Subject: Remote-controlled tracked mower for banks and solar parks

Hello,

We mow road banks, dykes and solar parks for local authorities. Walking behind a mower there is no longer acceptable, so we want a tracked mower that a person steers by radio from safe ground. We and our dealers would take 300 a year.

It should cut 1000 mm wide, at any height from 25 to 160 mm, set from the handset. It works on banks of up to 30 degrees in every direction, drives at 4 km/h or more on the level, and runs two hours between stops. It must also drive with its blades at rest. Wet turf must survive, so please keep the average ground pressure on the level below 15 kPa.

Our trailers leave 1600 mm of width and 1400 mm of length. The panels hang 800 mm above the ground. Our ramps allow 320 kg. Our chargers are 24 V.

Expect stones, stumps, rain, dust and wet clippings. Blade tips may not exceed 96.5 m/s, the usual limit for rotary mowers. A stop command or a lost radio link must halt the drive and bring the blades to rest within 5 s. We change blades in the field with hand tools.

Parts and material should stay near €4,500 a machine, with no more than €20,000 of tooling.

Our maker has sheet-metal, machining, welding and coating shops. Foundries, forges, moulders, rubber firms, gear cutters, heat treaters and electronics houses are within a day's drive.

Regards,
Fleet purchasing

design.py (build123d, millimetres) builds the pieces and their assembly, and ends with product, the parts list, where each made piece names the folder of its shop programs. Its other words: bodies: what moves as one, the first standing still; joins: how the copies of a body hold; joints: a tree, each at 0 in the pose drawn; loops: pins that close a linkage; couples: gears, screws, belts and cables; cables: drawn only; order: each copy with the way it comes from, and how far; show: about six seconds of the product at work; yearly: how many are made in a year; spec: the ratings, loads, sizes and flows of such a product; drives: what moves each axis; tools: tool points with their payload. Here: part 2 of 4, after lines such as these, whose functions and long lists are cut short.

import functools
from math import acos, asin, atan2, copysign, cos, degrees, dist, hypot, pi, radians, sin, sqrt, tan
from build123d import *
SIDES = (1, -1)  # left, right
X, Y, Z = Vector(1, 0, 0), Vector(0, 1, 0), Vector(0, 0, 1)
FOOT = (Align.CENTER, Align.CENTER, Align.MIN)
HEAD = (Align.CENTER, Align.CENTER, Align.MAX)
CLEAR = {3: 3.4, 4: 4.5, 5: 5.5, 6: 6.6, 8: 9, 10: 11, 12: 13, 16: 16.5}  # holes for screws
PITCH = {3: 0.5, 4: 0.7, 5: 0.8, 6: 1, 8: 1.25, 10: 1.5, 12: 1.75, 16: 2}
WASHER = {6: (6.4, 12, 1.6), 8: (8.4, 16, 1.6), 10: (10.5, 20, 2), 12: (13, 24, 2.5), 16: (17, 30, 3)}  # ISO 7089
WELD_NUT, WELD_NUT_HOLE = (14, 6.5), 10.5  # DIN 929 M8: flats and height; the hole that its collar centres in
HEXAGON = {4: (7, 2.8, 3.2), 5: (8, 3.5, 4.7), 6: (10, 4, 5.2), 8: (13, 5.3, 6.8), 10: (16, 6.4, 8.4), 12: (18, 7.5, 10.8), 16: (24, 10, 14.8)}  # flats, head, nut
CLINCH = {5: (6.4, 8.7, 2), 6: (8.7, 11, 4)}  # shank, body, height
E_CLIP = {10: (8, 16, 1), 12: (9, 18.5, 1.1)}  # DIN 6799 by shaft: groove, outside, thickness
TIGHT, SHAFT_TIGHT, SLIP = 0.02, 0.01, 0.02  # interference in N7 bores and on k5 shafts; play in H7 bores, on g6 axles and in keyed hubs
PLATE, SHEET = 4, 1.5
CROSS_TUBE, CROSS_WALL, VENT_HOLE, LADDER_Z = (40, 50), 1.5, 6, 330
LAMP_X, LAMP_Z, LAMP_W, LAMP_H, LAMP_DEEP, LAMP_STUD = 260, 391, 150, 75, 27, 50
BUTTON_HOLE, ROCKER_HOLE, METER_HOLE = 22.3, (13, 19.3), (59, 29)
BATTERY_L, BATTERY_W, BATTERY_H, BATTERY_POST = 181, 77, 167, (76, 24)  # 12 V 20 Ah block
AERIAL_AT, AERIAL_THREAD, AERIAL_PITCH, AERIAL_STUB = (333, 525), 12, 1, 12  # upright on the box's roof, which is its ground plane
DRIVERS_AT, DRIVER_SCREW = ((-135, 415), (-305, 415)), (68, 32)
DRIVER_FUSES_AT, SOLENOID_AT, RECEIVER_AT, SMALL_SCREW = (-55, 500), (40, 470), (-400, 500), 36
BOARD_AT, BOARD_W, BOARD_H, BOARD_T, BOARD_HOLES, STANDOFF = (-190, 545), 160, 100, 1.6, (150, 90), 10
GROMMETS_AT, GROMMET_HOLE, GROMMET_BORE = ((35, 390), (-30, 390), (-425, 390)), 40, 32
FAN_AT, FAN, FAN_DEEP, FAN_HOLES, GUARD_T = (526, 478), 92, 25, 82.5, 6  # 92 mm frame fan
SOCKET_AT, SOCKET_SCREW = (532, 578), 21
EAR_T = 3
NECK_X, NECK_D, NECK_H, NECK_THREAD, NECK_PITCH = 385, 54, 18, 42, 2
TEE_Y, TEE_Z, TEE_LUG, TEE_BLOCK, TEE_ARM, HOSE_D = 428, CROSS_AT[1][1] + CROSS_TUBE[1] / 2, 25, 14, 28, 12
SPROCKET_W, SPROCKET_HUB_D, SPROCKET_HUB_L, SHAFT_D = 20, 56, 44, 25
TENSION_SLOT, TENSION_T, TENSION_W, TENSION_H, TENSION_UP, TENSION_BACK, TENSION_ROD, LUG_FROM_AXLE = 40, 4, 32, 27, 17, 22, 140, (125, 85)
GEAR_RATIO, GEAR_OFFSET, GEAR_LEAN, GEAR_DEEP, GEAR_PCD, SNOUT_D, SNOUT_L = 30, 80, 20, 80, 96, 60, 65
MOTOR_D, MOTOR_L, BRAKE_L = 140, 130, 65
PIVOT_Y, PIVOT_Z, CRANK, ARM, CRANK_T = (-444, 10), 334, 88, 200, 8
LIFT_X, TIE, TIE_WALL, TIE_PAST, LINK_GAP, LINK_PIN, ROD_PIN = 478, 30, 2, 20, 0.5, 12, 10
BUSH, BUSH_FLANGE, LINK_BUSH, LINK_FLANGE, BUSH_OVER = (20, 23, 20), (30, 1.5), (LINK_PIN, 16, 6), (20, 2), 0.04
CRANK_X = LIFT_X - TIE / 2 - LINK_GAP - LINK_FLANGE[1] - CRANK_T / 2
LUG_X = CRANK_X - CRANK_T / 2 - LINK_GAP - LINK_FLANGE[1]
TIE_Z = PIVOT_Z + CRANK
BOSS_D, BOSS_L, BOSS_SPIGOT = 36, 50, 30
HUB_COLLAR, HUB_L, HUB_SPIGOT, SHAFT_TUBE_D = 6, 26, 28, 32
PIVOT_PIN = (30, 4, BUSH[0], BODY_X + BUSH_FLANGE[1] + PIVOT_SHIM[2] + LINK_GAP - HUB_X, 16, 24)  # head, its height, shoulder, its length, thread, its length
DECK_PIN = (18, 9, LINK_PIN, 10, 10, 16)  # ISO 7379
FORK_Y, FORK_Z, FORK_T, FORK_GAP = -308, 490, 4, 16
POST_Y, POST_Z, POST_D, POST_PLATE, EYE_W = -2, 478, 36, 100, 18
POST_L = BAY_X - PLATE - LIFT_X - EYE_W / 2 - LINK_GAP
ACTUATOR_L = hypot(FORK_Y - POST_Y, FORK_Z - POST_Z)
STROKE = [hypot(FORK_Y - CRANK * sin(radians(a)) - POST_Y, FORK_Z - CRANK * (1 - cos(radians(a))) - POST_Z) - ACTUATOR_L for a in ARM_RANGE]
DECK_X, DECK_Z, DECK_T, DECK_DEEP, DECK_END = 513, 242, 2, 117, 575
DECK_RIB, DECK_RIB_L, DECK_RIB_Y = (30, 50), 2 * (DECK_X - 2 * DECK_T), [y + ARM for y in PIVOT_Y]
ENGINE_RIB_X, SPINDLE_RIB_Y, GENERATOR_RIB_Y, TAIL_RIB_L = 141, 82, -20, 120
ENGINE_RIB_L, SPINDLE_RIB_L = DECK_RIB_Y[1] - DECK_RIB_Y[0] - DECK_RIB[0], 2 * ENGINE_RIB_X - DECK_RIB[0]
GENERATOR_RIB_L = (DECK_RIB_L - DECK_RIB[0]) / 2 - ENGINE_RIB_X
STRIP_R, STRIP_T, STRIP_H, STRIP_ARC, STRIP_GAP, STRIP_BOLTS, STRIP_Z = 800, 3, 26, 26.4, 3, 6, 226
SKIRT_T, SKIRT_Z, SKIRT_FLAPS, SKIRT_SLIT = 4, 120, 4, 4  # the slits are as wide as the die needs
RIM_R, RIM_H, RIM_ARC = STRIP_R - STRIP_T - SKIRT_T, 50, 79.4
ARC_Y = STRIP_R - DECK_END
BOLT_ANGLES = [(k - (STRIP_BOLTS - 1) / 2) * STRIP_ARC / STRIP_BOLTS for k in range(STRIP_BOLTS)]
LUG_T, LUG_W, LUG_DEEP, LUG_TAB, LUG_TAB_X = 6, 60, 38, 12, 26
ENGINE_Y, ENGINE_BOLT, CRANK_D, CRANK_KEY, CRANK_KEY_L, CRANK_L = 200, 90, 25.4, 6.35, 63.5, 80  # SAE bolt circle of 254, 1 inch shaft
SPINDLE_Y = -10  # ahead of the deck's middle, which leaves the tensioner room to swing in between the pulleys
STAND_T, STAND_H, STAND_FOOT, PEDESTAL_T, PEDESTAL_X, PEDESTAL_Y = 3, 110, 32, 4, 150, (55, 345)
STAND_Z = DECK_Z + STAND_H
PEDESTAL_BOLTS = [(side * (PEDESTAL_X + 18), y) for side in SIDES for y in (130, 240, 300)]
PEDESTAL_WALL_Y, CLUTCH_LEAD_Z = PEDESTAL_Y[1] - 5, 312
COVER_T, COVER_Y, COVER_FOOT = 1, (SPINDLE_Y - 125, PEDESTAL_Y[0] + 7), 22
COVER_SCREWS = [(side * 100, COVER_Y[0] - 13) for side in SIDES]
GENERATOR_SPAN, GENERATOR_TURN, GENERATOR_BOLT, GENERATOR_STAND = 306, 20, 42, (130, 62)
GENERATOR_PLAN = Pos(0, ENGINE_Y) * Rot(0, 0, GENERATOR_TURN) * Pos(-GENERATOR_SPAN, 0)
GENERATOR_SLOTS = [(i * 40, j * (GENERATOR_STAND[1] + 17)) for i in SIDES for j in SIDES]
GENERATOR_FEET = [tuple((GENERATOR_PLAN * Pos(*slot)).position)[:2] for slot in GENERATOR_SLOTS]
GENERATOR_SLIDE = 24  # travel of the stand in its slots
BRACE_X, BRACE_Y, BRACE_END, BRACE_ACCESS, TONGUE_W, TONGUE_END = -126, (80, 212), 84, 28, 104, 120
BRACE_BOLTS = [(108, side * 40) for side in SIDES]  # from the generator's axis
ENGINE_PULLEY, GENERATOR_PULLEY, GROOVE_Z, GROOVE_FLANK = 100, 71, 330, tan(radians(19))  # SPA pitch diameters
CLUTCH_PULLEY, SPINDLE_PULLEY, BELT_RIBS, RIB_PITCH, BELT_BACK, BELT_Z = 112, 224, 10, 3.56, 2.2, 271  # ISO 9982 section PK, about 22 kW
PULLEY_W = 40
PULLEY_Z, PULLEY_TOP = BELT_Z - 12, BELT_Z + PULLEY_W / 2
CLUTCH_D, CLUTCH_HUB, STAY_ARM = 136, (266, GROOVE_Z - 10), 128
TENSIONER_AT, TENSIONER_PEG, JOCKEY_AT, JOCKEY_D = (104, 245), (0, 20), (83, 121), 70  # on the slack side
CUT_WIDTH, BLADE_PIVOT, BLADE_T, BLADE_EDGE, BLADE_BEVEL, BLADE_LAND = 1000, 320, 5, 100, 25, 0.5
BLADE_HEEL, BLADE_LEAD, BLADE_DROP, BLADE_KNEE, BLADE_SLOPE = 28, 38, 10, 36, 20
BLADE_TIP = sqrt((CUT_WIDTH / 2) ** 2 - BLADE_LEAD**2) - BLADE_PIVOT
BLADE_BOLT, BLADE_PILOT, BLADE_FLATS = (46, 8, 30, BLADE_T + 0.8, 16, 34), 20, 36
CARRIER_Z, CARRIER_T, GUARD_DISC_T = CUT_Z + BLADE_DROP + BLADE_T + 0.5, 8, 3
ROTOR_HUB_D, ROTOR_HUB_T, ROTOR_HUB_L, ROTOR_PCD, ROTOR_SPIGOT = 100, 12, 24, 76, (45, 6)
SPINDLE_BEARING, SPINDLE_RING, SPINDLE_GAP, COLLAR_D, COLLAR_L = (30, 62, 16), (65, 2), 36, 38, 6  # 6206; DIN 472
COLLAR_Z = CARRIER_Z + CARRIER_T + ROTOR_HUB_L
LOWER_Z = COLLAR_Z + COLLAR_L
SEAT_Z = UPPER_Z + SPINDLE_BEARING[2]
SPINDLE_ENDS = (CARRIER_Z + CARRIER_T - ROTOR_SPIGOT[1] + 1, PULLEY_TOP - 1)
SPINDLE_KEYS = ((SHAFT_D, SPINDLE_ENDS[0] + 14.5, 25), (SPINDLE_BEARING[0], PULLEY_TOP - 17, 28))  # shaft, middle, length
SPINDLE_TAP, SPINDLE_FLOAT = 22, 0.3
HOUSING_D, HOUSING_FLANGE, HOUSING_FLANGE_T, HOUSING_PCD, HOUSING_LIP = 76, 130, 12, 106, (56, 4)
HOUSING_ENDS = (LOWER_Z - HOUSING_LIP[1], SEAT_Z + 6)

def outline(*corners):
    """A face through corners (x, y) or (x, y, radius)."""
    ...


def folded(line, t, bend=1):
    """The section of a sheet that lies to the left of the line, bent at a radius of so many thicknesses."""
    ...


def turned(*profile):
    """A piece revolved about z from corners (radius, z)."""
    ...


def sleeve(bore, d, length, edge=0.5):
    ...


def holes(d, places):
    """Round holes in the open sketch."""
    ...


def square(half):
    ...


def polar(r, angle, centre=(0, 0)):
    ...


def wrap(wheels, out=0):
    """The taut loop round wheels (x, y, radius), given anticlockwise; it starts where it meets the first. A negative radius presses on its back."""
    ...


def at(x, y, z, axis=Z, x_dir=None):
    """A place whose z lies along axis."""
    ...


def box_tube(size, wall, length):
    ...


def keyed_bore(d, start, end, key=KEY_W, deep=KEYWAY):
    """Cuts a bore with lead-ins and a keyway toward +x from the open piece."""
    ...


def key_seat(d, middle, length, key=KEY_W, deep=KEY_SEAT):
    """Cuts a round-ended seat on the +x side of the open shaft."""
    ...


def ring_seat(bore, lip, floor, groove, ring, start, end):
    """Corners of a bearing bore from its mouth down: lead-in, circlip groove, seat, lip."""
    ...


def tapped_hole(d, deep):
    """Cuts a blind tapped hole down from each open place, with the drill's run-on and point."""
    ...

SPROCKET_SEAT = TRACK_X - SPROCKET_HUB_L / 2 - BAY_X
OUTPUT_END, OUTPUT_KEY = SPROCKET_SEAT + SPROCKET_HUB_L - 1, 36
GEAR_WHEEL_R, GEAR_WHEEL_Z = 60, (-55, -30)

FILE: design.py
def gear_output(play=0):
    low, high = GEAR_WHEEL_Z[0] - play, GEAR_WHEEL_Z[1] + play
    r, rim, seat = 16 + play, GEAR_WHEEL_R + 5 * play, (SHAFT_D - SLIP) / 2
    return turned((0, low - 15), (r, low - 15), (r, low), (rim, low), (rim, high), (r, high), (r, SPROCKET_SEAT), (seat, SPROCKET_SEAT),
                  (seat, OUTPUT_END - 1), (seat - 1, OUTPUT_END), (0, OUTPUT_END))


def make_gearbox_output():
    with BuildPart() as part:
        add(gear_output())
        key_seat(SHAFT_D, SPROCKET_SEAT + SPROCKET_HUB_L / 2, OUTPUT_KEY)
        with Locations((0, 0, OUTPUT_END)):
            Cylinder(5, 26, align=HEAD, mode=Mode.SUBTRACT)
    return part.part


def motor_shaft(play=0):
    """Pinion, shaft, magnet rotor and brake disc; z = 0 is the motor's flange."""
    r, pinion, low, high = 10 + play, GEAR_OFFSET - GEAR_WHEEL_R - 1 + 4 * play, GEAR_DEEP + GEAR_WHEEL_Z[0] - play, GEAR_DEEP + GEAR_WHEEL_Z[1] + play
    drum, disc, tail = 38 + 5 * play, 45 + 5 * play, -MOTOR_L - 25
    return turned((0, high), (pinion, high), (pinion, low), (r, low), (r, -25 + play), (drum, -25 + play), (drum, 20 - MOTOR_L - play), (r, 20 - MOTOR_L - play),
                  (r, tail + play), (disc, tail + play), (disc, tail - 8 - play), (0, tail - 8 - play))


def make_motor_rotor():
    return motor_shaft()


def make_motor_stator():
    with BuildPart() as part:
        Cylinder(MOTOR_D / 2 - 8, MOTOR_L, align=HEAD)
        with BuildSketch(Plane.XY.offset(-22)), PolarLocations(MOTOR_D / 2 - 5, 30):
            Rectangle(10, 5)
        extrude(amount=22 - MOTOR_L)
        add(motor_shaft(0.1), mode=Mode.SUBTRACT)
    return part.part


def make_motor_brake():
    with BuildPart() as part:
        with Locations((0, 0, -MOTOR_L)):
            Cylinder(MOTOR_D / 2, BRAKE_L, align=HEAD)
        fillet(part.edges().group_by(Axis.Z)[0], 16)
        with Locations((0, MOTOR_D / 2, -MOTOR_L - 22)):  # terminal box
            Box(44, 28, 36)
        add(motor_shaft(0.1), mode=Mode.SUBTRACT)
    return part.part


# ---------------------------------------------------------------- deck lift


def make_pivot_boss():
    """Reamed in line with the one opposite after welding"""
    r, o, s = BUSH[1] / 2, BOSS_D / 2 - 0.05, BOSS_SPIGOT / 2
    return turned((r + 0.5, 0), (s - 0.5, 0), (s, -0.5), (s, -PLATE), (o, -PLATE), (o, 1 - BOSS_L), (o - 1, -BOSS_L), (r + 0.5, -BOSS_L), (r, 0.5 - BOSS_L), (r, -0.5))


def flanged_bush(bush, flange):
    r, o, length = bush[0] / 2, (bush[1] + BUSH_OVER) / 2, bush[2]
    return turned((r, flange[1]), (flange[0] / 2, flange[1]), (flange[0] / 2, 0), (o, 0), (o, 0.5 - length), (o - 0.5, -length), (r, -length))


def make_pivot_bush():
    return flanged_bush(BUSH, BUSH_FLANGE)


def make_link_bush():
    return flanged_bush(LINK_BUSH, LINK_FLANGE)


SOCKET_AF, SOCKET_DEEP, RUNNING = 10, 7, 0.06


def shoulder_profile(head, high, d, length, thread, long):
    """Corners of a shoulder screw from its tip up; z = 0 is the face of the shoulder."""
    r, t, root, relief = (d - RUNNING) / 2, thread / 2, thread / 2 - 0.75 * PITCH[thread], 2 * PITCH[thread]
    return [(root, -long), (t, t - root - long), (t, -relief), (root, -relief), (root, 0), (r - 0.3, 0), (r, 0.3), (r, length), (head / 2, length), (head / 2, length + high - 1), (head / 2 - 1, length + high)]


def shoulder_screw(sizes, flats, deep):
    top = sizes[3] + sizes[1]
    floor = top - deep - 2
    with BuildPart() as part:
        add(turned((0, -sizes[5]), *shoulder_profile(*sizes), (flats / 2, top), (flats / 2, floor), (0, floor - flats / 2 * tan(radians(20)))))
        with BuildSketch(Plane.XY.offset(top)):
            RegularPolygon(flats / 2 + 0.02, 6, major_radius=False)
        extrude(amount=-deep, mode=Mode.SUBTRACT)
    return part.part


def make_pivot_pin():
    return shoulder_screw(PIVOT_PIN, SOCKET_AF, SOCKET_DEEP)


def make_deck_pin():
    return shoulder_screw(DECK_PIN, 6, 4)


def make_crank_hub():
    r, o, s = PIVOT_PIN[4] / 2, BOSS_D / 2, HUB_SPIGOT / 2 - 0.1
    return turned((r, 0), (o - 0.5, 0), (o, -0.5), (o, -HUB_COLLAR), (s, -HUB_COLLAR), (s, 1 - HUB_COLLAR - HUB_L), (s - 1, -HUB_COLLAR - HUB_L), (r, -HUB_COLLAR - HUB_L))


def make_bell_crank():
    """The front pair is welded to its shaft in a jig, with a bar through both bush holes"""
    with BuildPart() as part:
        with BuildSketch() as sketch:
            for end in ((ARM, 0, 15), (0, CRANK, 17)):
                add(Face(Wire(wrap([(0, 0, 26), end]))))
            fillet(sketch.vertices().sort_by_distance((24, 24, 0))[0], 14)
            holes(HUB_SPIGOT + 0.1, [(0, 0)])
            holes(LINK_BUSH[1], [(0, CRANK)])
            holes(DECK_PIN[4], [(ARM, 0)])
        extrude(amount=CRANK_T / 2, both=True)
    return part.part


def make_cross_shaft():
    with BuildPart() as part:
        with BuildSketch():
            Circle(SHAFT_TUBE_D / 2)
            Circle(HUB_SPIGOT / 2, mode=Mode.SUBTRACT)
        extrude(amount=CRANK_X - CRANK_T / 2, both=True)
    return part.part


TIE_SPAN, TIE_HOLE = PIVOT_Y[1] - PIVOT_Y[0], LINK_PIN + 0.2


def make_tie_bar():
    with BuildPart() as part:
        add(box_tube((TIE, TIE), TIE_WALL, TIE_SPAN + 2 * TIE_PAST))
        with BuildSketch(Plane.XZ), GridLocations(TIE_SPAN, 0, 2, 1):
            Circle(TIE_HOLE / 2)
        extrude(amount=TIE, both=True, mode=Mode.SUBTRACT)
    return part.part


def make_fork_cheek():
    foot = TIE_Z + TIE / 2 - FORK_Z
    with BuildPart() as part:
        with BuildSketch():
            add(outline((-27, foot), (27, foot), (14, 15, 12), (-14, 15, 12)))
            holes(ROD_PIN + 0.3, [(0, 0)])
        extrude(amount=FORK_T / 2, both=True)
    return part.part


def grooved_end(d, grip):
    """Corners of a pin from z = 0 down to its tip, with the groove for an E-clip."""
    r, (groove, _, t) = (d - RUNNING) / 2, E_CLIP[d]
    return [(r, 0), (r, -grip), (groove / 2, -grip), (groove / 2, -grip - t - 0.1), (r, -grip - t - 0.1), (r, -grip - 3.5), (r - 1, -grip - 4.5)]


TIE_GRIP, FORK_GRIP, POST_GRIP = TIE + LINK_FLANGE[1] + CRANK_T + 2 * LINK_GAP, FORK_GAP + 2 * FORK_T + LINK_GAP, EYE_W + 2 * LINK_GAP
PIN_HEAD = 3


def pin_profile(d, grip):
    return [(d / 2 + 2.5, PIN_HEAD), (d / 2 + 3, PIN_HEAD - 0.5), (d / 2 + 3, 0), *grooved_end(d, grip)]


def link_pin(d, grip):
    profile = pin_profile(d, grip)
    return turned((0, PIN_HEAD), *profile, (0, profile[-1][1]))


def make_tie_pin():
    return link_pin(LINK_PIN, TIE_GRIP)


def make_fork_pin():
    return link_pin(ROD_PIN, FORK_GRIP)


POST_TAP, POST_ROOT = 13, 0.8
POST_PROFILE = [(POST_D / 2 - 0.5, POST_L), (POST_D / 2, POST_L - 0.5), (POST_D / 2, 10), (9, 0), *grooved_end(ROD_PIN, POST_GRIP)]


def make_actuator_post():
    with BuildPart() as part:
        add(turned((0, POST_L), *POST_PROFILE, (0, POST_PROFILE[-1][1])))
        fillet(part.edges().filter_by(GeomType.CIRCLE).filter_by_position(Axis.Z, -0.1, 0.1).sort_by(SortBy.RADIUS)[0], POST_ROOT)
        with Locations((0, 0, POST_L)):
            tapped_hole(10, POST_TAP)
    return part.part


# The actuator lies along z from its rear eye, with its motor on +y
ROD_D, BARREL_L = 24, 226


def make_actuator_case():
    with BuildPart() as part:
        with BuildSketch(Plane.XY.offset(22)), Locations((0, 24)):
            RectangleRounded(46, 94, 18)
        extrude(amount=42)
        with Locations((0, 0, 22)):
            add(turned((0, 0), (20, 0), (20, BARREL_L - 34), (21, BARREL_L - 34), (21, BARREL_L - 24), (19, BARREL_L - 22), (0, BARREL_L - 22)))
        with Locations((0, 46, 22)):
            add(turned((0, 0), (22, 0), (22, 150, 5), (0, 150)))
        with BuildSketch(Plane.YZ):
            add(outline((-12, 23), (-12, -12, 11), (12, -12, 11), (12, 23)))
            holes(ROD_PIN + 0.1, [(0, 0)])
        extrude(amount=EYE_W / 2, both=True)
        with Locations((0, 0, 66)):
            Cylinder(ROD_D / 2 + 0.1, BARREL_L, align=FOOT, mode=Mode.SUBTRACT)
    return part.part


def make_actuator_rod():
    with BuildPart() as part:
        with Locations((0, 0, -20)):
            Cylinder(ROD_D / 2, ACTUATOR_L + STROKE[0] - 87, align=HEAD)
        with BuildSketch(Plane.YZ):
            add(outline((-9, -21), (9, -21), (11, 11, 10), (-11, 11, 10)))
            holes(ROD_PIN + 0.1, [(0, 0)])
        extrude(amount=FORK_GAP / 2 - LINK_GAP, both=True)
    return part.part


# ---------------------------------------------------------------- deck

HOUSING_BOLTS = [polar(HOUSING_PCD / 2, 45 + 90 * k) for k in range(4)]
ROTOR_BOLTS = [polar(ROTOR_PCD / 2, 45 + 90 * k) for k in range(4)]


def make_deck():
    flat = DECK_X - 2 * DECK_T
    corner = sqrt(RIM_R**2 - flat**2) - ARC_Y
    with BuildPart() as part:
        with BuildSketch(Plane.XZ):
            add(folded([(DECK_X, -DECK_DEEP), (DECK_X, 0), (-DECK_X, 0), (-DECK_X, -DECK_DEEP)], DECK_T))
        extrude(amount=corner, both=True)
        with BuildSketch():
            with BuildLine():
                arc = ThreePointArc((-flat, corner), (0, RIM_R - ARC_Y), (flat, corner))
                Line(arc @ 1, arc @ 0)
            make_face()
            mirror(about=Plane.XZ)
        extrude(amount=-DECK_T)
        with BuildSketch():
            with Locations((0, SPINDLE_Y)):
                Circle(HOUSING_D / 2 + 0.2)
                with Locations(*HOUSING_BOLTS):
                    Circle(CLEAR[8] / 2)
            for d, places in ((WELD_NUT_HOLE, PEDESTAL_BOLTS + GENERATOR_FEET), (CLINCH[6][0], COVER_SCREWS), (CLEAR[10], [TENSIONER_AT])):
                with Locations(*places):
                    Circle(d / 2)
            with Locations(TENSIONER_AT), Locations(TENSIONER_PEG):
                Circle(4.2)
            with Locations(*((side * (LUG_X - LUG_TAB_X), y) for side in SIDES for y in DECK_RIB_Y)), GridLocations(0, LUG_W - LUG_T, 1, 2):
                Rectangle(LUG_TAB + 0.3, LUG_T + 0.3)  # slots for the tabs of the lugs
        extrude(amount=-DECK_T, mode=Mode.SUBTRACT)
    return part.part


def make_deck_rib():
    """Stiffens the deck from lug to lug"""
    return box_tube(DECK_RIB, CROSS_WALL, DECK_RIB_L)


def make_engine_rib():
    """One under each wall of the pedestal, from deck rib to deck rib"""
    return box_tube(DECK_RIB, CROSS_WALL, ENGINE_RIB_L)


def make_tail_rib():
    """Carries each engine rib on to the pedestal's rear end"""
    return box_tube(DECK_RIB, CROSS_WALL, TAIL_RIB_L)


def make_spindle_rib():
    """One each side of the spindle's flange, so that the rotor cannot rock on the sheet"""
    return box_tube(DECK_RIB, CROSS_WALL, SPINDLE_RIB_L)


def make_generator_rib():
    """Under the front foot of the generator's stand"""
    return box_tube(DECK_RIB, CROSS_WALL, GENERATOR_RIB_L)


def band(r, t, arc, low, high, bolts, slits=()):
    """A rolled strip round the z axis, centred on -y, with holes for the skirt bolts at z = 0."""
    with BuildPart() as part:
        with BuildSketch(Plane.XZ.rotated((0, 0, -90 - arc / 2))):
            add(outline((r - t, low), (r, low), (r, high), (r - t, high)))
        revolve(axis=Axis.Z, revolution_arc=arc)
        with Locations(*(on_rim(r, a) for a in bolts)):
            Cylinder(CLEAR[6] / 2, 4 * t, mode=Mode.SUBTRACT)
        for angle in slits:
            with Locations(on_rim(r, angle) * Pos(0, SLIT_TOP)):
                Box(SKIRT_SLIT, -low, 4 * t, align=(Align.CENTER, Align.MAX, Align.CENTER), mode=Mode.SUBTRACT)
    return part.part


def on_rim(r, angle):
    return at(*polar(r, angle - 90), 0, polar(1, angle - 90))


STRIP_TURNS = (-STRIP_ARC, 0, STRIP_ARC)
STRIP_SPAN = STRIP_ARC - degrees(STRIP_GAP / STRIP_R)
RIM_TOP, SKIRT_EDGES, SLIT_TOP = DECK_Z - DECK_T - STRIP_Z, (SKIRT_Z - STRIP_Z, STRIP_H / 2 + 1), -STRIP_H / 2 - 8
SKIRT_SLITS = [(k / SKIRT_FLAPS - 0.5) * STRIP_ARC for k in range(1, SKIRT_FLAPS)]


def make_deck_rim():
    return band(RIM_R, DECK_T, RIM_ARC, RIM_TOP - RIM_H, RIM_TOP, [turn + a for turn in STRIP_TURNS for a in BOLT_ANGLES])


def make_skirt():
    return band(RIM_R + SKIRT_T, SKIRT_T, STRIP_SPAN, *SKIRT_EDGES, BOLT_ANGLES, SKIRT_SLITS)


def make_clamp_strip():
    return band(STRIP_R, STRIP_T, STRIP_SPAN, -STRIP_H / 2, STRIP_H / 2, BOLT_ANGLES)


def make_deck_lug():
    """A channel that two tabs locate on the deck; its bush takes one lift arm"""
    half, high = LUG_W / 2, PIVOT_Z - DECK_Z
    with BuildPart() as part:
        with BuildSketch():
            add(folded([(-LUG_DEEP, -half), (0, -half), (0, half), (-LUG_DEEP, half)], LUG_T))
        extrude(amount=high - 30)
        with Locations((-LUG_TAB_X, 0)), GridLocations(0, LUG_W - LUG_T, 1, 2):
            Box(LUG_TAB, LUG_T, DECK_T, align=HEAD)
        with BuildSketch(Plane.YZ):
            web = half - 2 * LUG_T
            add(outline((-web, high - 30), (web, high - 30), (16, high + 16, 14), (-16, high + 16, 14)))
            holes(LINK_BUSH[1], [(0, high)])
        extrude(amount=-LUG_T)
    return part.part


def hat(half, t):
    return folded([(half + STAND_FOOT, t), (half, t), (half, STAND_H), (-half, STAND_H), (-half, t), (-half - STAND_FOOT, t)], t)


PEDESTAL_INSIDE = (PEDESTAL_X - PEDESTAL_T, STAND_H - PEDESTAL_T)


def make_pedestal():
    """Carries the engine over its clutch"""
    with BuildPart() as part:
        with BuildSketch(Plane.XZ.offset(-PEDESTAL_Y[0])):
            add(hat(PEDESTAL_X, PEDESTAL_T))
        extrude(amount=PEDESTAL_Y[1] - PEDESTAL_Y[0], dir=Y)
        with BuildSketch():
            with Locations(*PEDESTAL_BOLTS, (0, ENGINE_Y - STAY_ARM)):
                Circle(CLEAR[8] / 2)
            with Locations((0, ENGINE_Y)):
                Circle(ENGINE_PULLEY / 2 + 12)
                with Locations(*square(ENGINE_BOLT)):
                    Circle(CLEAR[10] / 2)
        extrude(amount=STAND_H, mode=Mode.SUBTRACT)
        with Locations((-PEDESTAL_X, ENGINE_Y - PEDESTAL_X * tan(radians(GENERATOR_TURN)), STAND_H)):  # the generator's belt runs out here
            Box(32, 112, 72, mode=Mode.SUBTRACT)
    return part.part


def make_pedestal_wall():
    """Welded across the pedestal's rear end against racking; clippings wash out under it"""
    (half, high), low, corner = PEDESTAL_INSIDE, 14, PEDESTAL_T + 1
    with BuildPart() as part:
        with BuildSketch():
            add(outline((-half, low), (half, low), (half, high, corner), (-half, high, corner)))
            holes(GROMMET_HOLE, [(0, CLUTCH_LEAD_Z - DECK_Z)])
        extrude(amount=SHEET)
    return part.part


def make_belt_cover():
    """Tucks into the pedestal's mouth, and slides off forward to change the blade belt"""
    half, high = (size - 0.5 - PEDESTAL_T / 4 for size in PEDESTAL_INSIDE)
    knee = COVER_Y[0] + 3 * COVER_T
    with BuildPart() as part:
        with BuildSketch(Plane.XZ.offset(-knee)):
            add(folded([(half, 0), (half, high), (-half, high), (-half, 0)], COVER_T))
        extrude(amount=COVER_Y[1] - knee, dir=Y)
        with BuildSketch(Plane.YZ):
            add(folded([(knee, high), (COVER_Y[0], high), (COVER_Y[0], COVER_T), (COVER_Y[0] - COVER_FOOT, COVER_T)], COVER_T))
        extrude(amount=half - 3 * COVER_T, both=True)
        with Locations(*COVER_SCREWS):
            Cylinder(CLEAR[6] / 2, 4 * COVER_T, mode=Mode.SUBTRACT)
    return part.part


def from_generator(x, y):
    return tuple((GENERATOR_PLAN.inverse() * Pos(x, y)).position)[:2]


ACCESS_AT = from_generator(*min(PEDESTAL_BOLTS))  # a socket reaches the pedestal's front right bolt through brace and tongue


def make_generator_stand():
    """The slots in its feet set the tension of the generator's belt, and its tongue lies under the brace"""
    end, half = GENERATOR_STAND[0] / 2, TONGUE_W / 2
    with BuildPart() as part:
        with BuildSketch(Plane.YZ):
            add(hat(GENERATOR_STAND[1], STAND_T))
        extrude(amount=end, both=True)
        with BuildSketch(Plane.XY.offset(STAND_H)):
            add(outline((end, -half), (TONGUE_END, -half, 10), (TONGUE_END, half, 10), (end, half)))
            holes(WELD_NUT_HOLE, BRACE_BOLTS)
            holes(BRACE_ACCESS, [ACCESS_AT])
        extrude(amount=-STAND_T)
        with BuildSketch():
            with Locations(*GENERATOR_SLOTS):
                SlotCenterToCenter(GENERATOR_SLIDE, CLEAR[8])
            Circle(GENERATOR_PULLEY / 2 + 6)
            with Locations(*square(GENERATOR_BOLT)):
                Circle(CLEAR[8] / 2)
        extrude(amount=STAND_H, mode=Mode.SUBTRACT)
    return part.part


def make_generator_brace():
    """Welded on the pedestal over the belt's way out"""
    front, rear = (from_generator(BRACE_X, y) for y in BRACE_Y)
    half = TONGUE_W / 2 + 2
    with BuildPart() as part:
        with BuildSketch():
            add(outline((BRACE_END, -half, 6), (*front, 3), (*rear, 3), (BRACE_END, half, 6)))
            with Locations(*BRACE_BOLTS):
                SlotCenterToCenter(GENERATOR_SLIDE, CLEAR[8], mode=Mode.SUBTRACT)
            holes(BRACE_ACCESS, [ACCESS_AT])
        extrude(amount=PEDESTAL_T)
    return part.part


HOUSING_FACE = DECK_Z - DECK_T


def make_spindle_housing():
    r, flange, (low, high), under = HOUSING_D / 2, HOUSING_FLANGE / 2, HOUSING_ENDS, HOUSING_FACE - HOUSING_FLANGE_T
    with BuildPart() as part:
        add(turned(*ring_seat(SPINDLE_BEARING[1] + SLIP, HOUSING_LIP[0], LOWER_Z, SEAT_Z, SPINDLE_RING, low, high),
                   (r - 1, low), (r, low + 1), (r, under), (flange, under), (flange, HOUSING_FACE - 1), (flange - 1, HOUSING_FACE), (r, HOUSING_FACE), (r, high - 1), (r - 1, high)))
        with Locations(*((*p, HOUSING_FACE) for p in HOUSING_BOLTS)):
            Cylinder(4, HOUSING_FLANGE_T, align=HEAD, mode=Mode.SUBTRACT)
    return part.part


HUB_SEAT, RING_SEAT, PULLEY_SEAT = (SHAFT_D - SLIP) / 2, (SPINDLE_BEARING[0] + SHAFT_TIGHT) / 2, (SPINDLE_BEARING[0] - SLIP) / 2

SPINDLE_PROFILE = [(HUB_SEAT - 1, SPINDLE_ENDS[0]), (HUB_SEAT, SPINDLE_ENDS[0] + 1), (HUB_SEAT, COLLAR_Z), (COLLAR_D / 2, COLLAR_Z), (COLLAR_D / 2, LOWER_Z), (RING_SEAT, LOWER_Z),
                   (RING_SEAT, SEAT_Z - 2), (PULLEY_SEAT, SEAT_Z - 1), (PULLEY_SEAT, SPINDLE_ENDS[1] - 1), (PULLEY_SEAT - 1, SPINDLE_ENDS[1])]


def make_spindle():
    with BuildPart() as part:
        add(turned((0, SPINDLE_ENDS[0]), *SPINDLE_PROFILE, (0, SPINDLE_ENDS[1])))
        for key in SPINDLE_KEYS:
            key_seat(*key)
        with Locations(at(0, 0, SPINDLE_ENDS[0], -Z), at(0, 0, SPINDLE_ENDS[1])):
            tapped_hole(10, SPINDLE_TAP)
    return part.part


def make_inner_spacer():
    return sleeve(SPINDLE_BEARING[0] + 0.2, COLLAR_D, SPINDLE_GAP)


def make_pulley_spacer():
    return sleeve(SPINDLE_BEARING[0] + 0.2, COLLAR_D, PULLEY_Z - SEAT_Z)


def make_outer_spacer():
    """Shorter than the inner one, so that the upper bearing floats"""
    return sleeve(HOUSING_LIP[0], SPINDLE_BEARING[1] - 0.2, SPINDLE_GAP - SPINDLE_FLOAT)


ROTOR_HUB_PROFILE = [(ROTOR_SPIGOT[0] / 2 - 1, -ROTOR_SPIGOT[1]), (ROTOR_SPIGOT[0] / 2, 1 - ROTOR_SPIGOT[1]), (ROTOR_SPIGOT[0] / 2, 0), (ROTOR_HUB_D / 2, 0),
                     (ROTOR_HUB_D / 2, ROTOR_HUB_T - 1), (ROTOR_HUB_D / 2 - 1, ROTOR_HUB_T), (25, ROTOR_HUB_T), (25, ROTOR_HUB_L - 1), (24, ROTOR_HUB_L)]


def make_rotor_hub():
    """Of quenched and tempered bar, for the sake of its keyway"""
    with BuildPart() as part:
        add(turned((0, -ROTOR_SPIGOT[1]), *ROTOR_HUB_PROFILE, (0, ROTOR_HUB_L)))
        keyed_bore(SHAFT_D, -ROTOR_SPIGOT[1], ROTOR_HUB_L)
        with Locations(*ROTOR_BOLTS):
            Cylinder(5, ROTOR_HUB_T, align=FOOT, mode=Mode.SUBTRACT)
    return part.part


BLADE_HOLES = [(side * BLADE_PIVOT, 0) for side in SIDES]


def make_blade_carrier():
    """Balanced with its bolts and a pair of blades that match within 2 g"""
    with BuildPart() as part:
        with BuildSketch():
            add(Face(Wire(wrap([(BLADE_PIVOT, 0, 32), (0, 0, 54), (-BLADE_PIVOT, 0, 32), (0, 0, 54)]))))
            holes(ROTOR_SPIGOT[0] + 0.3, [(0, 0)])
            holes(CLEAR[10], ROTOR_BOLTS)
        extrude(amount=CARRIER_T)
        with Locations(*(at(*place, 0, -Z) for place in BLADE_HOLES)):
            CounterSinkHole(BLADE_PILOT / 2, BLADE_PILOT / 2 + 0.5, counter_sink_angle=90)
    return part.part


def make_guard_disc():
    """Keeps stumps and wrapped grass off the hub"""
    with BuildPart() as part:
        with BuildSketch():
            Circle(90)
            holes(ROTOR_SPIGOT[0] + 1, [(0, 0)])
            holes(CLEAR[10], ROTOR_BOLTS)
        extrude(amount=GUARD_DISC_T)
    return part.part


def blade_blank():
    """Stepped down from its heel, so that the edge runs below the heads of all bolts."""
    start, foot = BLADE_TIP - BLADE_EDGE, BLADE_KNEE + BLADE_DROP / tan(radians(BLADE_SLOPE))
    with BuildPart() as part:
        with BuildSketch(Plane.XZ):
            add(folded([(-2 * BLADE_HEEL, BLADE_DROP), (BLADE_KNEE, BLADE_DROP), (foot, 0), (BLADE_TIP, 0)], BLADE_T, 2))
        extrude(amount=BLADE_LEAD, both=True)
        with BuildSketch():
            add(outline((0, -BLADE_HEEL), (start - 8, -BLADE_HEEL, 6), (start, -BLADE_LEAD), (BLADE_TIP, -BLADE_LEAD), (BLADE_TIP, BLADE_HEEL), (0, BLADE_HEEL)))
            Circle(BLADE_HEEL)
            holes(BLADE_BOLT[2] + 0.4, [(0, 0)])
        extrude(amount=BLADE_DROP + BLADE_T, mode=Mode.INTERSECT)
    return part.part


def make_blade():
    """Swings back from a stone; it fits one way up, with its bevel on top"""
    run = (BLADE_T - BLADE_LAND) / tan(radians(BLADE_BEVEL))
    with BuildPart() as part:
        add(blade_blank())
        with BuildSketch(Plane.YZ):
            add(outline((-BLADE_LEAD, BLADE_LAND), (-BLADE_LEAD, BLADE_T), (run - BLADE_LEAD, BLADE_T)))
        extrude(amount=BLADE_TIP, mode=Mode.SUBTRACT)
    return part.part


PILOT_L = CARRIER_T - 0.5


def blade_bolt_blank():
    """The blade swings on the shoulder, and the pilot takes its pull into the carrier: the thread is loaded only by its nut."""
    head, high, d, length, screw, long = BLADE_BOLT
    r, pilot = (d - RUNNING) / 2, (BLADE_PILOT - RUNNING) / 2
    threaded = [(a, z - PILOT_L) for a, z in shoulder_profile(head, high, d, length, screw, long - PILOT_L)[:5]]
    return turned((0, -long), *threaded, (pilot - 0.5, -PILOT_L), (pilot, 0.5 - PILOT_L), (pilot, 0), (r - 0.3, 0), (r, 0.3), (r, length),
                  (head / 2, length), (head / 2, length + high - 1), (head / 2 - 1, length + high), (0, length + high))


def make_blade_bolt():
    """Held by the flats of its solid head while the nut is tightened to 200 N m"""
    head, high, _, length = BLADE_BOLT[:4]
    with BuildPart() as part:
        add(blade_bolt_blank())
        with Locations((0, 0, length)), GridLocations(0, BLADE_FLATS + head, 1, 2):
            Box(head, head, high, align=FOOT, mode=Mode.SUBTRACT)
    return part.part


def vee(r, z, outer, inner):
    """The flanks of an SPA groove or belt, from outer to inner beyond the pitch radius r."""
    return [(r + out, z + side * (5.5 + out * GROOVE_FLANK)) for out, side in ((outer, -1), (inner, -1), (inner, 1), (outer, 1))]


def ribs(r, z, deep):
    """The flanks of a row of PK grooves or ribs from the lowest up, from the tips at radius r so deep inward."""
    half = RIB_PITCH / 2 - 0.45
    return [(r - inward, z + (k - (BELT_RIBS - 1) / 2) * RIB_PITCH + side * (half - inward * tan(radians(20))))
            for k in range(BELT_RIBS) for inward, side in ((0, -1), (deep, -1), (deep, 1), (0, 1))]


def ribbed_rim(d):
    """The outside of a poly-V pulley between its two flanges, from the bottom up."""
    r, half = d / 2, PULLEY_W / 2
    low, high = [(r + 1.5, BELT_Z - half), (r + 1.5, BELT_Z - half + 1.5), (r, BELT_Z - half + 2)], [(r, BELT_Z + half - 2), (r + 1.5, BELT_Z + half - 1.5), (r + 1.5, BELT_Z + half)]
    return [*low, *ribs(r, BELT_Z, 3.2), *high]


def make_spindle_pulley():
    rim, web = SPINDLE_PULLEY / 2 - 9, (BELT_Z, BELT_Z + 7)
    with BuildPart() as part:
        add(turned((0, PULLEY_Z), (26, PULLEY_Z), (26, web[0]), (rim, web[0]), (rim, PULLEY_TOP - PULLEY_W), *ribbed_rim(SPINDLE_PULLEY),
                   (rim, PULLEY_TOP), (rim, web[1]), (26, web[1]), (26, PULLEY_TOP), (0, PULLEY_TOP)))
        keyed_bore(SPINDLE_BEARING[0], PULLEY_Z, PULLEY_TOP)
        with Locations((0, 0, BELT_Z)), PolarLocations(66, 6):
            Cylinder(22, PULLEY_W, mode=Mode.SUBTRACT)
    return part.part


CRANK_SEAT = -PEDESTAL_T


def make_engine_pulley():
    """Drives the generator, also while the blades stand"""
    r, low, top = ENGINE_PULLEY / 2, CLUTCH_HUB[1], STAND_Z + CRANK_SEAT
    with BuildPart() as part:
        add(turned((0, low), (r + 2.75, low), *vee(r, GROOVE_Z, 2.75, -11), (r + 2.75, GROOVE_Z + 10), (22, GROOVE_Z + 10), (22, top), (0, top)))
        keyed_bore(CRANK_D, low, top, CRANK_KEY)
    return part.part


# The clutch is one bought unit. Without current it lets go and brakes the blades; it is drawn engaged, with rotor, armature and pulley in one piece
CUP_Z, FIELD_Z = (PULLEY_TOP + 6, PULLEY_TOP + 22), (CLUTCH_HUB[1] - 5, CLUTCH_HUB[1] - 1)


def make_clutch_rotor():
    r, (low, high) = CLUTCH_D / 2, CLUTCH_HUB
    with BuildPart() as part:
        add(turned((0, low), (30, low), (30, PULLEY_TOP - PULLEY_W), *ribbed_rim(CLUTCH_PULLEY), (r - 2, PULLEY_TOP), (r - 2, CUP_Z[0]), (r, CUP_Z[0]), (r, CUP_Z[1]),
                   (r - 5, CUP_Z[1]), (r - 5, CUP_Z[0] + 4), (20, CUP_Z[0] + 4), (20, high - 4), (26, high - 4), (26, high), (0, high)))
        keyed_bore(CRANK_D, low, high, CRANK_KEY)
    return part.part


def make_clutch_field():
    """It rides on its own bearing, under the collar of the hub."""
    r, low, collar = CLUTCH_D / 2 - 5.5, CUP_Z[0] + 4.1, CLUTCH_HUB[1] - 4.1
    with BuildPart() as part:
        add(turned((20.1, low), (r, low), (r, FIELD_Z[1]), (26.1, FIELD_Z[1]), (26.1, collar), (20.1, collar)))
        with BuildSketch(Plane.XY.offset(FIELD_Z[0])):  # the arm that the stay keeps from turning
            add(outline((-24, -40), (-11, -STAY_ARM - 8, 6), (11, -STAY_ARM - 8, 6), (24, -40)))
            holes(CLEAR[8], [(0, -STAY_ARM)])
        extrude(amount=FIELD_Z[1] - FIELD_Z[0])
    return part.part


# The tensioner is one bought unit; z = 0 is its base. Its arm is drawn at its working angle, in one piece with the spring's housing
JOCKEY_FROM_BASE = (JOCKEY_AT[0] - TENSIONER_AT[0], JOCKEY_AT[1] - TENSIONER_AT[1])
JOCKEY_Z = (PULLEY_TOP - PULLEY_W - DECK_Z, PULLEY_TOP - DECK_Z)


def make_tensioner_arm():
    under = JOCKEY_Z[1] + 2
    with BuildPart() as part:
        Cylinder(30, under + 10, align=FOOT)
        with BuildSketch(Plane.XY.offset(under)):
            add(Face(Wire(wrap([(0, 0, 18), (*JOCKEY_FROM_BASE, 14)]))))
            with Locations(Vector(JOCKEY_FROM_BASE) * 0.75):  # for the lever that slackens it
                Rectangle(13, 13, mode=Mode.SUBTRACT)
        extrude(amount=12)
        with Locations((*JOCKEY_FROM_BASE, JOCKEY_Z[0])):
            add(turned((0, -3), (12, -3), (12, -0.1), (8.5, -0.1), (8.5, PULLEY_W + 0.1), (12, PULLEY_W + 0.1), (12, PULLEY_W + 2), (0, PULLEY_W + 2)))
        with Locations(TENSIONER_PEG):
            Cylinder(4, 5, align=HEAD)
        Cylinder(5, 24, align=FOOT, mode=Mode.SUBTRACT)
    return part.part


def make_tensioner_roller():
    return sleeve(17.1, JOCKEY_D, PULLEY_W, 1)


def belt(wheels, section):
    """Round wheels (x, y, radius); section: its corners (outward, up)."""
    loop = wrap(wheels)
    outward_way = (loop[0] @ 0 - Vector(*wheels[0][:2])).normalized()
    with BuildPart() as part:
        with BuildSketch(Plane(loop[0] @ 0, outward_way, outward_way.cross(Z))):
            add(outline(*section))
        sweep(path=Wire(loop))
    return part.part


BLADE_WHEELS = [(0, SPINDLE_Y, SPINDLE_PULLEY / 2), (*JOCKEY_AT, -JOCKEY_D / 2 - BELT_BACK), (0, ENGINE_Y, CLUTCH_PULLEY / 2)]
BLADE_BELT_L = 5 * round(sum(edge.length for edge in wrap(BLADE_WHEELS)) / 5)


def make_blade_belt():
    half = BELT_RIBS * RIB_PITCH / 2
    return belt(BLADE_WHEELS, [(BELT_BACK, -half), (0, -half), *ribs(0, 0, 2.4), (0, half), (BELT_BACK, half)])


def make_generator_belt():
    return belt([(GENERATOR_SPAN, 0, ENGINE_PULLEY / 2), (0, 0, GENERATOR_PULLEY / 2)], vee(0, 0, 2.5, -6.5))


# The generator and the engine are bought units; z = 0 is the face that they stand on, and their insides are left out
GENERATOR_H, GENERATOR_GROOVE = 135, GROOVE_Z - STAND_Z


def generator_shaft(play=0):
    r, drum = 8.5 + play, 42 + 5 * play
    return [(r, 0), (r, 30 - play), (drum, 30 - play), (drum, 95 + play), (r, 95 + play), (r, 115 + play), (0, 115 + play)]


def make_generator_rotor():
    r, z = GENERATOR_PULLEY / 2, GENERATOR_GROOVE
    return turned((0, z - 18), (12, z - 18), (12, z - 10), (r + 2.75, z - 10), *vee(r, z, 2.75, -11), (r + 2.75, z + 10), (8.5, z + 10), *generator_shaft())


def make_generator_case():
    with BuildPart() as part:
        add(turned((0, 0), (69, 0), (69, 24), (65, 28), (65, 95), (69, 99), (69, GENERATOR_H, 14), (0, GENERATOR_H)))
        with Locations((0, 0, 61)), PolarLocations(66, 20):
            Box(8, 7, 50, mode=Mode.SUBTRACT)
        with Locations((0, 25, GENERATOR_H)):  # regulator and terminals
            Box(50, 40, 14, align=FOOT)
        add(turned((0, 0), *generator_shaft(0.1)), mode=Mode.SUBTRACT)
        with Locations(*square(GENERATOR_BOLT)):
            Cylinder(4, 18, align=FOOT, mode=Mode.SUBTRACT)
    return part.part


CASE_H, COWL_H, CYLINDER_Z = 165, 258, 100
STARTER_AT, SILENCER_X, CARB_AT, DIPSTICK_AT = (128, 72), 172, (-105, -215), (-140, 122)
HOSE_EYES, CRANK_KEY_Z = [(-108, y, 60) for y in (45, -45)], CRANK_SEAT - 36


def crank_profile(play=0):
    """Journals, web, flywheel and the hub of the fan."""
    r, web, wheel = 17.5 + play, 70 + 10 * play, 105 + 10 * play
    return [(r, CRANK_SEAT), (r, 60 - play), (web, 60 - play), (web, 130 + play), (r, 130 + play), (r, CASE_H + 12 - play), (wheel, CASE_H + 12 - play),
            (wheel, CASE_H + 55 + play), (r, CASE_H + 55 + play), (r, COWL_H + 2), (0, COWL_H + 2)]


def make_engine_block():
    with BuildPart() as part:
        with BuildSketch():
            Circle(118)
            with Locations(*square(ENGINE_BOLT)):
                Circle(24)
        extrude(amount=26)
        with BuildSketch():
            RectangleRounded(200, 220, 60)
        extrude(amount=CASE_H)
        with BuildSketch(Plane.XZ.offset(100)), Locations((0, CYLINDER_Z)):
            RectangleRounded(104, 104, 24)
        extrude(amount=160)
        with BuildSketch(*(Plane.XZ.offset(118 + 13 * k) for k in range(10))), Locations((0, CYLINDER_Z)):  # cooling fins
            RectangleRounded(140, 128, 14)
        extrude(amount=4)
        with BuildSketch(Plane.XZ.offset(260)), Locations((0, CYLINDER_Z)):  # valve cover
            RectangleRounded(96, 90, 22)
        extrude(amount=32, taper=8)
        with Locations(at(-45, CARB_AT[1], CYLINDER_Z, -X)):  # inlet and carburettor
            Cylinder(17, 50, align=FOOT)
        with Locations((*CARB_AT, CYLINDER_Z - 45)):
            Cylinder(25, 75, align=FOOT)
        with Locations((*STARTER_AT, 45)):
            Cylinder(36, CASE_H - 45, align=FOOT)
        with Locations((STARTER_AT[0] - 36, STARTER_AT[1] - 15, 110)):
            Box(50, 40, 60)
        with Locations(*(at(*place, Y) for place in HOSE_EYES)):  # eyes that hold the fuel hose to the block, over the pedestal
            add(ring(HOSE_D + 1, HOSE_D + 9, 4))
        add(turned((0, CRANK_SEAT), *crank_profile(0.1)), mode=Mode.SUBTRACT)
        with Locations(*square(ENGINE_BOLT)):
            Cylinder(5, 22, align=FOOT, mode=Mode.SUBTRACT)
    return part.part


def make_engine_cowl():
    with BuildPart() as part:
        add(turned((0, CASE_H), (160, CASE_H), (160, COWL_H - 12, 34), (112, COWL_H), (0, COWL_H)))
        with BuildSketch(Plane.XY.offset(CASE_H)):
            add(outline((-135, -60), (-150, -262, 30), (85, -262, 30), (135, -60)))
        extrude(amount=55, taper=10)
        with BuildSketch(Plane.XY.offset(CYLINDER_Z - 25)), Locations((CARB_AT[0] - 53, CARB_AT[1] + 10)):  # air cleaner
            RectangleRounded(56, 130, 16)
        extrude(amount=125)
        with Locations((0, 0, COWL_H)):
            Cylinder(96, 26, align=HEAD, mode=Mode.SUBTRACT)
        add(turned((0, CRANK_SEAT), *crank_profile(0.1)), mode=Mode.SUBTRACT)
    return part.part


def make_fan_ring():
    return turned((96, COWL_H), (112, COWL_H), (109, COWL_H + 14, 3), (96, COWL_H + 14))


def make_crankshaft():
    with BuildPart() as part:
        add(turned((0, -CRANK_L), (CRANK_D / 2 - 1, -CRANK_L), (CRANK_D / 2, 1 - CRANK_L), (CRANK_D / 2, CRANK_SEAT), *crank_profile()))
        add(turned((0, COWL_H), (26, COWL_H), (26, COWL_H + 16), (0, COWL_H + 18)))
        with Locations((0, 0, COWL_H + 10)):  # the screen that turns with the fan
            with PolarLocations(58, 24):
                Box(70, 3, 5)
            for r in (48, 70, 93):
                add(sleeve(2 * r - 4, 2 * r + 2, 4), mode=Mode.ADD)
        key_seat(CRANK_D, CRANK_KEY_Z, CRANK_KEY_L, CRANK_KEY, CRANK_KEY / 2)
        with Locations((0, 0, -CRANK_L)):
            Cylinder(11.11 / 2, 30, align=FOOT, mode=Mode.SUBTRACT)
    return part.part


def make_silencer():
    """Its tail pipe, with the spark arrester, blows up and to the left out of the open bay."""
    with BuildPart() as part:
        with Locations(at(SILENCER_X, -85, CYLINDER_Z, -Y)):
            add(turned((0, 0), (50, 0, 12), (50, 190, 12), (0, 190)))
        with BuildLine() as pipe:
            FilletPolyline(*((SILENCER_X + out, -130, CYLINDER_Z + high) for out, high in ((0, 40), (0, 110), (40, 150))), radius=45)
        with BuildSketch(Plane(pipe.line @ 0, z_dir=Z)):
            Circle(16)
            Circle(14.5, mode=Mode.SUBTRACT)
        sweep()
        with Locations(at(70, -215, CYLINDER_Z, X)):
            Cylinder(15, SILENCER_X - 100, align=FOOT)
            Box(60, 40, 6, align=FOOT)
    return part.part


def make_dipstick():
    with BuildPart() as part:
        with Locations((*DIPSTICK_AT, 0)):
            add(turned((0, 26), (9, 26), (9, 215), (21, 215), (21, 238, 5), (0, 238)))
        with BuildSketch(Plane.XY.offset(26)):
            add(Face(Wire(wrap([(*DIPSTICK_AT, 12), (-ENGINE_BOLT - 10, ENGINE_BOLT + 10, 12)]))))
        extrude(amount=12)
    return part.part


# ---------------------------------------------------------------- lamps, cap and electrics, all bought


def make_lamp_base():
    with BuildPart() as part:
        with BuildSketch():
            RectangleRounded(LAMP_W, LAMP_H, 26)
        extrude(amount=7)
        with BuildSketch(Plane.XY.offset(7)), GridLocations(0, 16, 1, 3):  # three raised bars, two of them with LEDs
            SlotOverall(108, 13)
        extrude(amount=13)
        with BuildSketch(Plane.XY.offset(20)), Locations((0, 8)), GridLocations(15, 16, 7, 2):
            Rectangle(8, 4)
        extrude(amount=2)
        with GridLocations(2 * LAMP_STUD, 0, 2, 1):
            Cylinder(2.5, 12, align=HEAD)
        Cylinder(5, 8, align=HEAD)
    return part.part


def make_lamp_ring():
    with BuildPart() as part:
        with BuildSketch(Plane.XY.offset(7)):
            RectangleRounded(LAMP_W - 12, LAMP_H - 10, 21)
            RectangleRounded(LAMP_W - 32, LAMP_H - 26, 13, mode=Mode.SUBTRACT)
        extrude(amount=15)
    return part.part


def make_lamp_lens():
    with BuildPart() as part:
        with BuildSketch(Plane.XY.offset(7)):
            RectangleRounded(LAMP_W - 2, LAMP_H - 2, 25)
        extrude(amount=LAMP_DEEP - 7)
        fillet(part.edges().group_by(Axis.Z)[-1], 6)
        with BuildSketch(Plane.XY.offset(7)):
            RectangleRounded(LAMP_W - 7, LAMP_H - 7, 22.5)
        extrude(amount=LAMP_DEEP - 10, mode=Mode.SUBTRACT)
    return part.part


CAP_H = 22


def make_fuel_cap():
    with BuildPart() as part:
        add(turned((0, -14), (NECK_THREAD / 2, -14), (NECK_THREAD / 2, 0), (33, 0), (34, CAP_H - 5, 7), (12, CAP_H), (0, CAP_H)))
        with Locations((0, 0, -14)):  # the float that shuts the vent when petrol reaches it
            Cylinder(10, 16, align=HEAD)
        with BuildSketch(Plane.XY.offset(CAP_H - 2)), Locations((22, 0)):
            SlotOverall(30, 18)
        extrude(amount=4)
        with Locations((0, 0, 7)), PolarLocations(36, 10):
            Cylinder(4, 14, mode=Mode.SUBTRACT)
        with Locations((0, 0, CAP_H)):
            Box(8, 2, 16, align=HEAD, mode=Mode.SUBTRACT)
    return part.part


def make_cap_keys():
    with BuildPart() as part:
        with BuildSketch(Plane.XZ), Locations((0, -2)):
            Rectangle(8, 28)
        extrude(amount=1, both=True)
        with BuildSketch(Plane.XZ), Locations((0, 24)):
            RectangleRounded(22, 26, 8)
        extrude(amount=3, both=True)
        with Locations(at(0, -10, 27, X)):
            Torus(13, 1)
        with BuildSketch(Plane((0, -17, 22), X, (0, -0.6, 0.8))):
            with Locations((0, -10)):
                RectangleRounded(22, 28, 8)
        extrude(amount=2.5, both=True)
        with BuildSketch(Plane((0, -34, 9), X, (0, -0.85, 0.53))), Locations((0, -15)):
            Rectangle(8, 34)
        extrude(amount=1, both=True)
    return part.part


def make_fan():
    with BuildPart() as part:
        with BuildSketch():
            RectangleRounded(FAN, FAN, 5)
            holes(FAN - 4, [(0, 0)])
            Circle(18)
            with PolarLocations(30, 7):
                Rectangle(30, 3)
            holes(CLEAR[4], square(FAN_HOLES / 2))
        extrude(amount=FAN_DEEP)
    return part.part


def make_fan_guard():
    with BuildPart() as part:
        with BuildSketch():
            RectangleRounded(FAN + 5, FAN + 5, 4)
            holes(CLEAR[4], square(FAN_HOLES / 2))
            with GridLocations(37, 6, 2, 12):
                Rectangle(34, 2.5, mode=Mode.SUBTRACT)
        extrude(amount=GUARD_T)
    return part.part


def make_charging_socket():
    with BuildPart() as part:
        with BuildSketch():
            add(Face(Wire(wrap([(SOCKET_SCREW, 0, 6), (0, 0, 17), (-SOCKET_SCREW, 0, 6), (0, 0, 17)]))))
            holes(CLEAR[4], [(side * SOCKET_SCREW, 0) for side in SIDES])
        extrude(amount=EAR_T)
        add(turned((0, -28), (11, -28), (11, 0), (14, 0), (14, 14, 3), (0, 14)))
        with Locations((0, 16, 0)):  # hinge of the dust cap
            Box(16, 10, 13, align=FOOT)
    return part.part


def make_battery():
    with BuildPart() as part:
        Box(BATTERY_L, BATTERY_W, BATTERY_H, align=FOOT)
        fillet(part.edges(), 3)
        with Locations(*((side * BATTERY_POST[0], BATTERY_POST[1], BATTERY_H) for side in SIDES)):
            Cylinder(6, 8, align=FOOT)
    return part.part


def eared_box(width, high, deep, posts):
    """A unit that two screws hold to a wall, with studs or plugs on its face."""
    with BuildPart() as part:
        with BuildSketch():
            RectangleRounded(2 * SMALL_SCREW + 16, 18, 4)
            holes(CLEAR[5], [(side * SMALL_SCREW, 0) for side in SIDES])
        extrude(amount=EAR_T)
        with BuildSketch():
            RectangleRounded(width, high, 4)
        extrude(amount=deep)
        with Locations(*((x, y, deep) for x, y in posts)):
            Cylinder(4, POST_H, align=FOOT)
    return part.part


POST_H, UNIT_DEEP, UNIT_POST, FUSE_WAY = 8, 30, 16, 22


def make_contactor():
    return eared_box(54, 64, UNIT_DEEP + 10, [(UNIT_POST, 10), (-UNIT_POST, 10), (0, -22)])


def make_fuse_holder():
    return eared_box(56, 32, UNIT_DEEP, [(UNIT_POST, 0), (-UNIT_POST, 0)])


def fuse_block(ways):
    return eared_box(56, ways * FUSE_WAY, UNIT_DEEP, [(i * UNIT_POST, (k - (ways - 1) / 2) * FUSE_WAY) for i in SIDES for k in range(ways)])


def make_branch_fuses():
    return fuse_block(3)


def make_driver_fuses():
    return fuse_block(2)


def make_starter_solenoid():
    return eared_box(54, 50, UNIT_DEEP + 10, [(UNIT_POST, 10), (-UNIT_POST, 10), (0, -14)])


def make_equaliser():
    return eared_box(56, 50, UNIT_DEEP - 12, [(UNIT_POST, -14), (0, -14), (-UNIT_POST, -14)])


def make_negative_bar():
    return eared_box(56, 24, UNIT_DEEP - 12, [(UNIT_POST, 0), (0, 0), (-UNIT_POST, 0)])


def make_receiver():
    return eared_box(52, 34, 15, [(UNIT_POST, 0), (-UNIT_POST, 0)])


def make_aerial():
    """A stub under a dome, which branches slide over"""
    return turned((0, -AERIAL_STUB), (AERIAL_THREAD / 2, -AERIAL_STUB), (AERIAL_THREAD / 2, 0), (18, 0), (18, 8), (14, 48, 10), (0, 48))


def make_aerial_nut():
    return thin_nut(AERIAL_THREAD, 17, 4)


DRIVER_W, DRIVER_H, DRIVER_DEEP = 118, 88, 36


def make_motor_driver():
    with BuildPart() as part:
        with BuildSketch():
            RectangleRounded(2 * DRIVER_SCREW[0] + 16, DRIVER_H, 4)
            with GridLocations(2 * DRIVER_SCREW[0], 2 * DRIVER_SCREW[1], 2, 2):
                Circle(CLEAR[5] / 2, mode=Mode.SUBTRACT)
        extrude(amount=EAR_T)
        Box(DRIVER_W, DRIVER_H, DRIVER_DEEP, align=FOOT)
        with Locations((0, 0, DRIVER_DEEP)), GridLocations(11, 0, 10, 1):
            Box(6, DRIVER_H - 30, 8, align=HEAD, mode=Mode.SUBTRACT)
    return part.part


def panel_button(front):
    """A 22 mm panel device (IEC 60947-5-1); front: corners of what stands out."""
    return turned((0, -42), (10, -42), (10, -14), (11, -14), (11, 0), *front)


def make_button_nut():
    return ring(22, 29, 6)


def make_stop_button():
    return panel_button([(15, 0), (15, 10), (10, 10), (10, 17), (20, 17), (20, 26, 5), (0, 28)])


def make_push_button():
    return panel_button([(14.5, 0), (14.5, 9, 2), (11, 9), (11, 11), (0, 11)])


def make_main_switch():
    with BuildPart() as part:
        Box(19, 12.7, 11, align=HEAD)
        Box(7.8, 4.8, 17, align=HEAD)
        Box(21, 15, 2, align=FOOT)
        with BuildSketch(Plane.XZ):
            add(outline((-8, 2), (8, 2), (8, 5), (-8, 3)))
        extrude(amount=5, both=True)
    return part.part


def make_battery_meter():
    with BuildPart() as part:
        Box(METER_HOLE[0] - 0.4, METER_HOLE[1] - 0.4, 18, align=HEAD)
        Box(METER_HOLE[0] + 5, METER_HOLE[1] + 6, 3, align=FOOT)
        with BuildSketch(Plane.XZ):  # catches
            add(outline((METER_HOLE[0] / 2 - 1, -SHEET), (METER_HOLE[0] / 2 + 0.4, -SHEET), (METER_HOLE[0] / 2 - 1, -12)))
            mirror(about=Plane.YZ)
        extrude(amount=4, both=True)
        with Locations((0, 0, 3)):
            Box(40, 18, 1, align=HEAD, mode=Mode.SUBTRACT)
    return part.part


def make_grommet():
    r, o = GROMMET_BORE / 2, GROMMET_HOLE / 2
    return turned((r, -3), (o + 3, -3), (o + 3, 0), (o, 0), (o, SHEET), (o + 3, SHEET), (o + 3, SHEET + 3), (r, SHEET + 3))


# ---------------------------------------------------------------- standard parts


def hexagon(flats, high):
    with BuildPart(mode=Mode.PRIVATE) as part:
        with BuildSketch():
            RegularPolygon(flats / 2, 6, major_radius=False)
        extrude(amount=high)
        corner = flats * 0.58
        add(turned((0, 0), (corner, 0), (corner, high - flats * 0.06), (flats / 2 - 0.1, high), (0, high)), mode=Mode.INTERSECT)
    return part.part


def shank(d, length):
    return [(0, -length), (d / 2 - 0.5, -length), (d / 2, 0.5 - length), (d / 2, 0)]


def make_hex_bolt(d, length):
    with BuildPart() as part:
        add(hexagon(*HEXAGON[10 if d == 11.11 else d][:2]))
        add(turned(*shank(d, length), (0, 0)))
    return part.part


def make_button_screw(length):
    with BuildPart() as part:
        add(turned(*shank(6, length), (5.25, 0), (5.25, 0.8), (4.2, 2.3), (2.6, 3.3), (0, 3.3)))
        with BuildSketch(Plane.XY.offset(3.3)):
            RegularPolygon(2, 6, major_radius=False)
        extrude(amount=-2, mode=Mode.SUBTRACT)
    return part.part


def make_clinch_stud(d, length):
    return turned((0, 0), *((r, -z) for r, z in shank(d, length)[::-1]))


def make_pan_screw(d, length):
    head, high = {3: (5.6, 2.4), 4: (8, 3.1), 5: (9.5, 3.7)}[d]
    with BuildPart() as part:
        add(turned(*shank(d, length), (head / 2, 0), (head / 2, high / 2), (head * 0.3, high), (0, high)))
        with Locations((0, 0, high)), PolarLocations(0, 2, angular_range=180):
            Box(head / 2, d / 5, high / 2, align=HEAD, mode=Mode.SUBTRACT)
    return part.part


def make_nut(d, locking=False):
    flats, _, high = HEXAGON[d]
    with BuildPart() as part:
        add(hexagon(flats, high))
        if locking:
            Cylinder(flats * 0.45, high + max(1.8, 0.3 * d), align=FOOT)
        Cylinder(d / 2, 4 * high, mode=Mode.SUBTRACT)
    return part.part


def thin_nut(d, flats, high):
    with BuildPart() as part:
        add(hexagon(flats, high))
        Cylinder(d / 2, 4 * high, mode=Mode.SUBTRACT)
    return part.part


def make_weld_nut():
    with BuildPart() as part:
        add(thin_nut(8, *WELD_NUT))
        add(ring(8, WELD_NUT_HOLE - 0.1, -0.9))
    return part.part


def ring(bore, d, high):
    return turned((bore / 2, 0), (d / 2, 0), (d / 2, high), (bore / 2, high))


def make_washer(d):
    return ring(*WASHER[d])


def make_clinch_nut(d):
    stem, body, high = CLINCH[d]
    return turned((d / 2, -0.9), (stem / 2, -0.9), (stem / 2, 0), (body / 2, 0), (body / 2, high), (d / 2, high))


def make_standoff():
    return ring(3, 4.2, STANDOFF)


def make_tension_rod():
    return turned(*shank(10, TENSION_ROD), (0, 0))


def make_e_clip(d):
    groove, outside, t = E_CLIP[d]
    with BuildPart() as part:
        with BuildSketch():
            Circle(outside / 2)
            Circle(groove / 2, mode=Mode.SUBTRACT)
            add(outline((0, -groove * 0.42), (outside, -groove * 0.6), (outside, groove * 0.6), (0, groove * 0.42)), mode=Mode.SUBTRACT)
        extrude(amount=t)
    return part.part
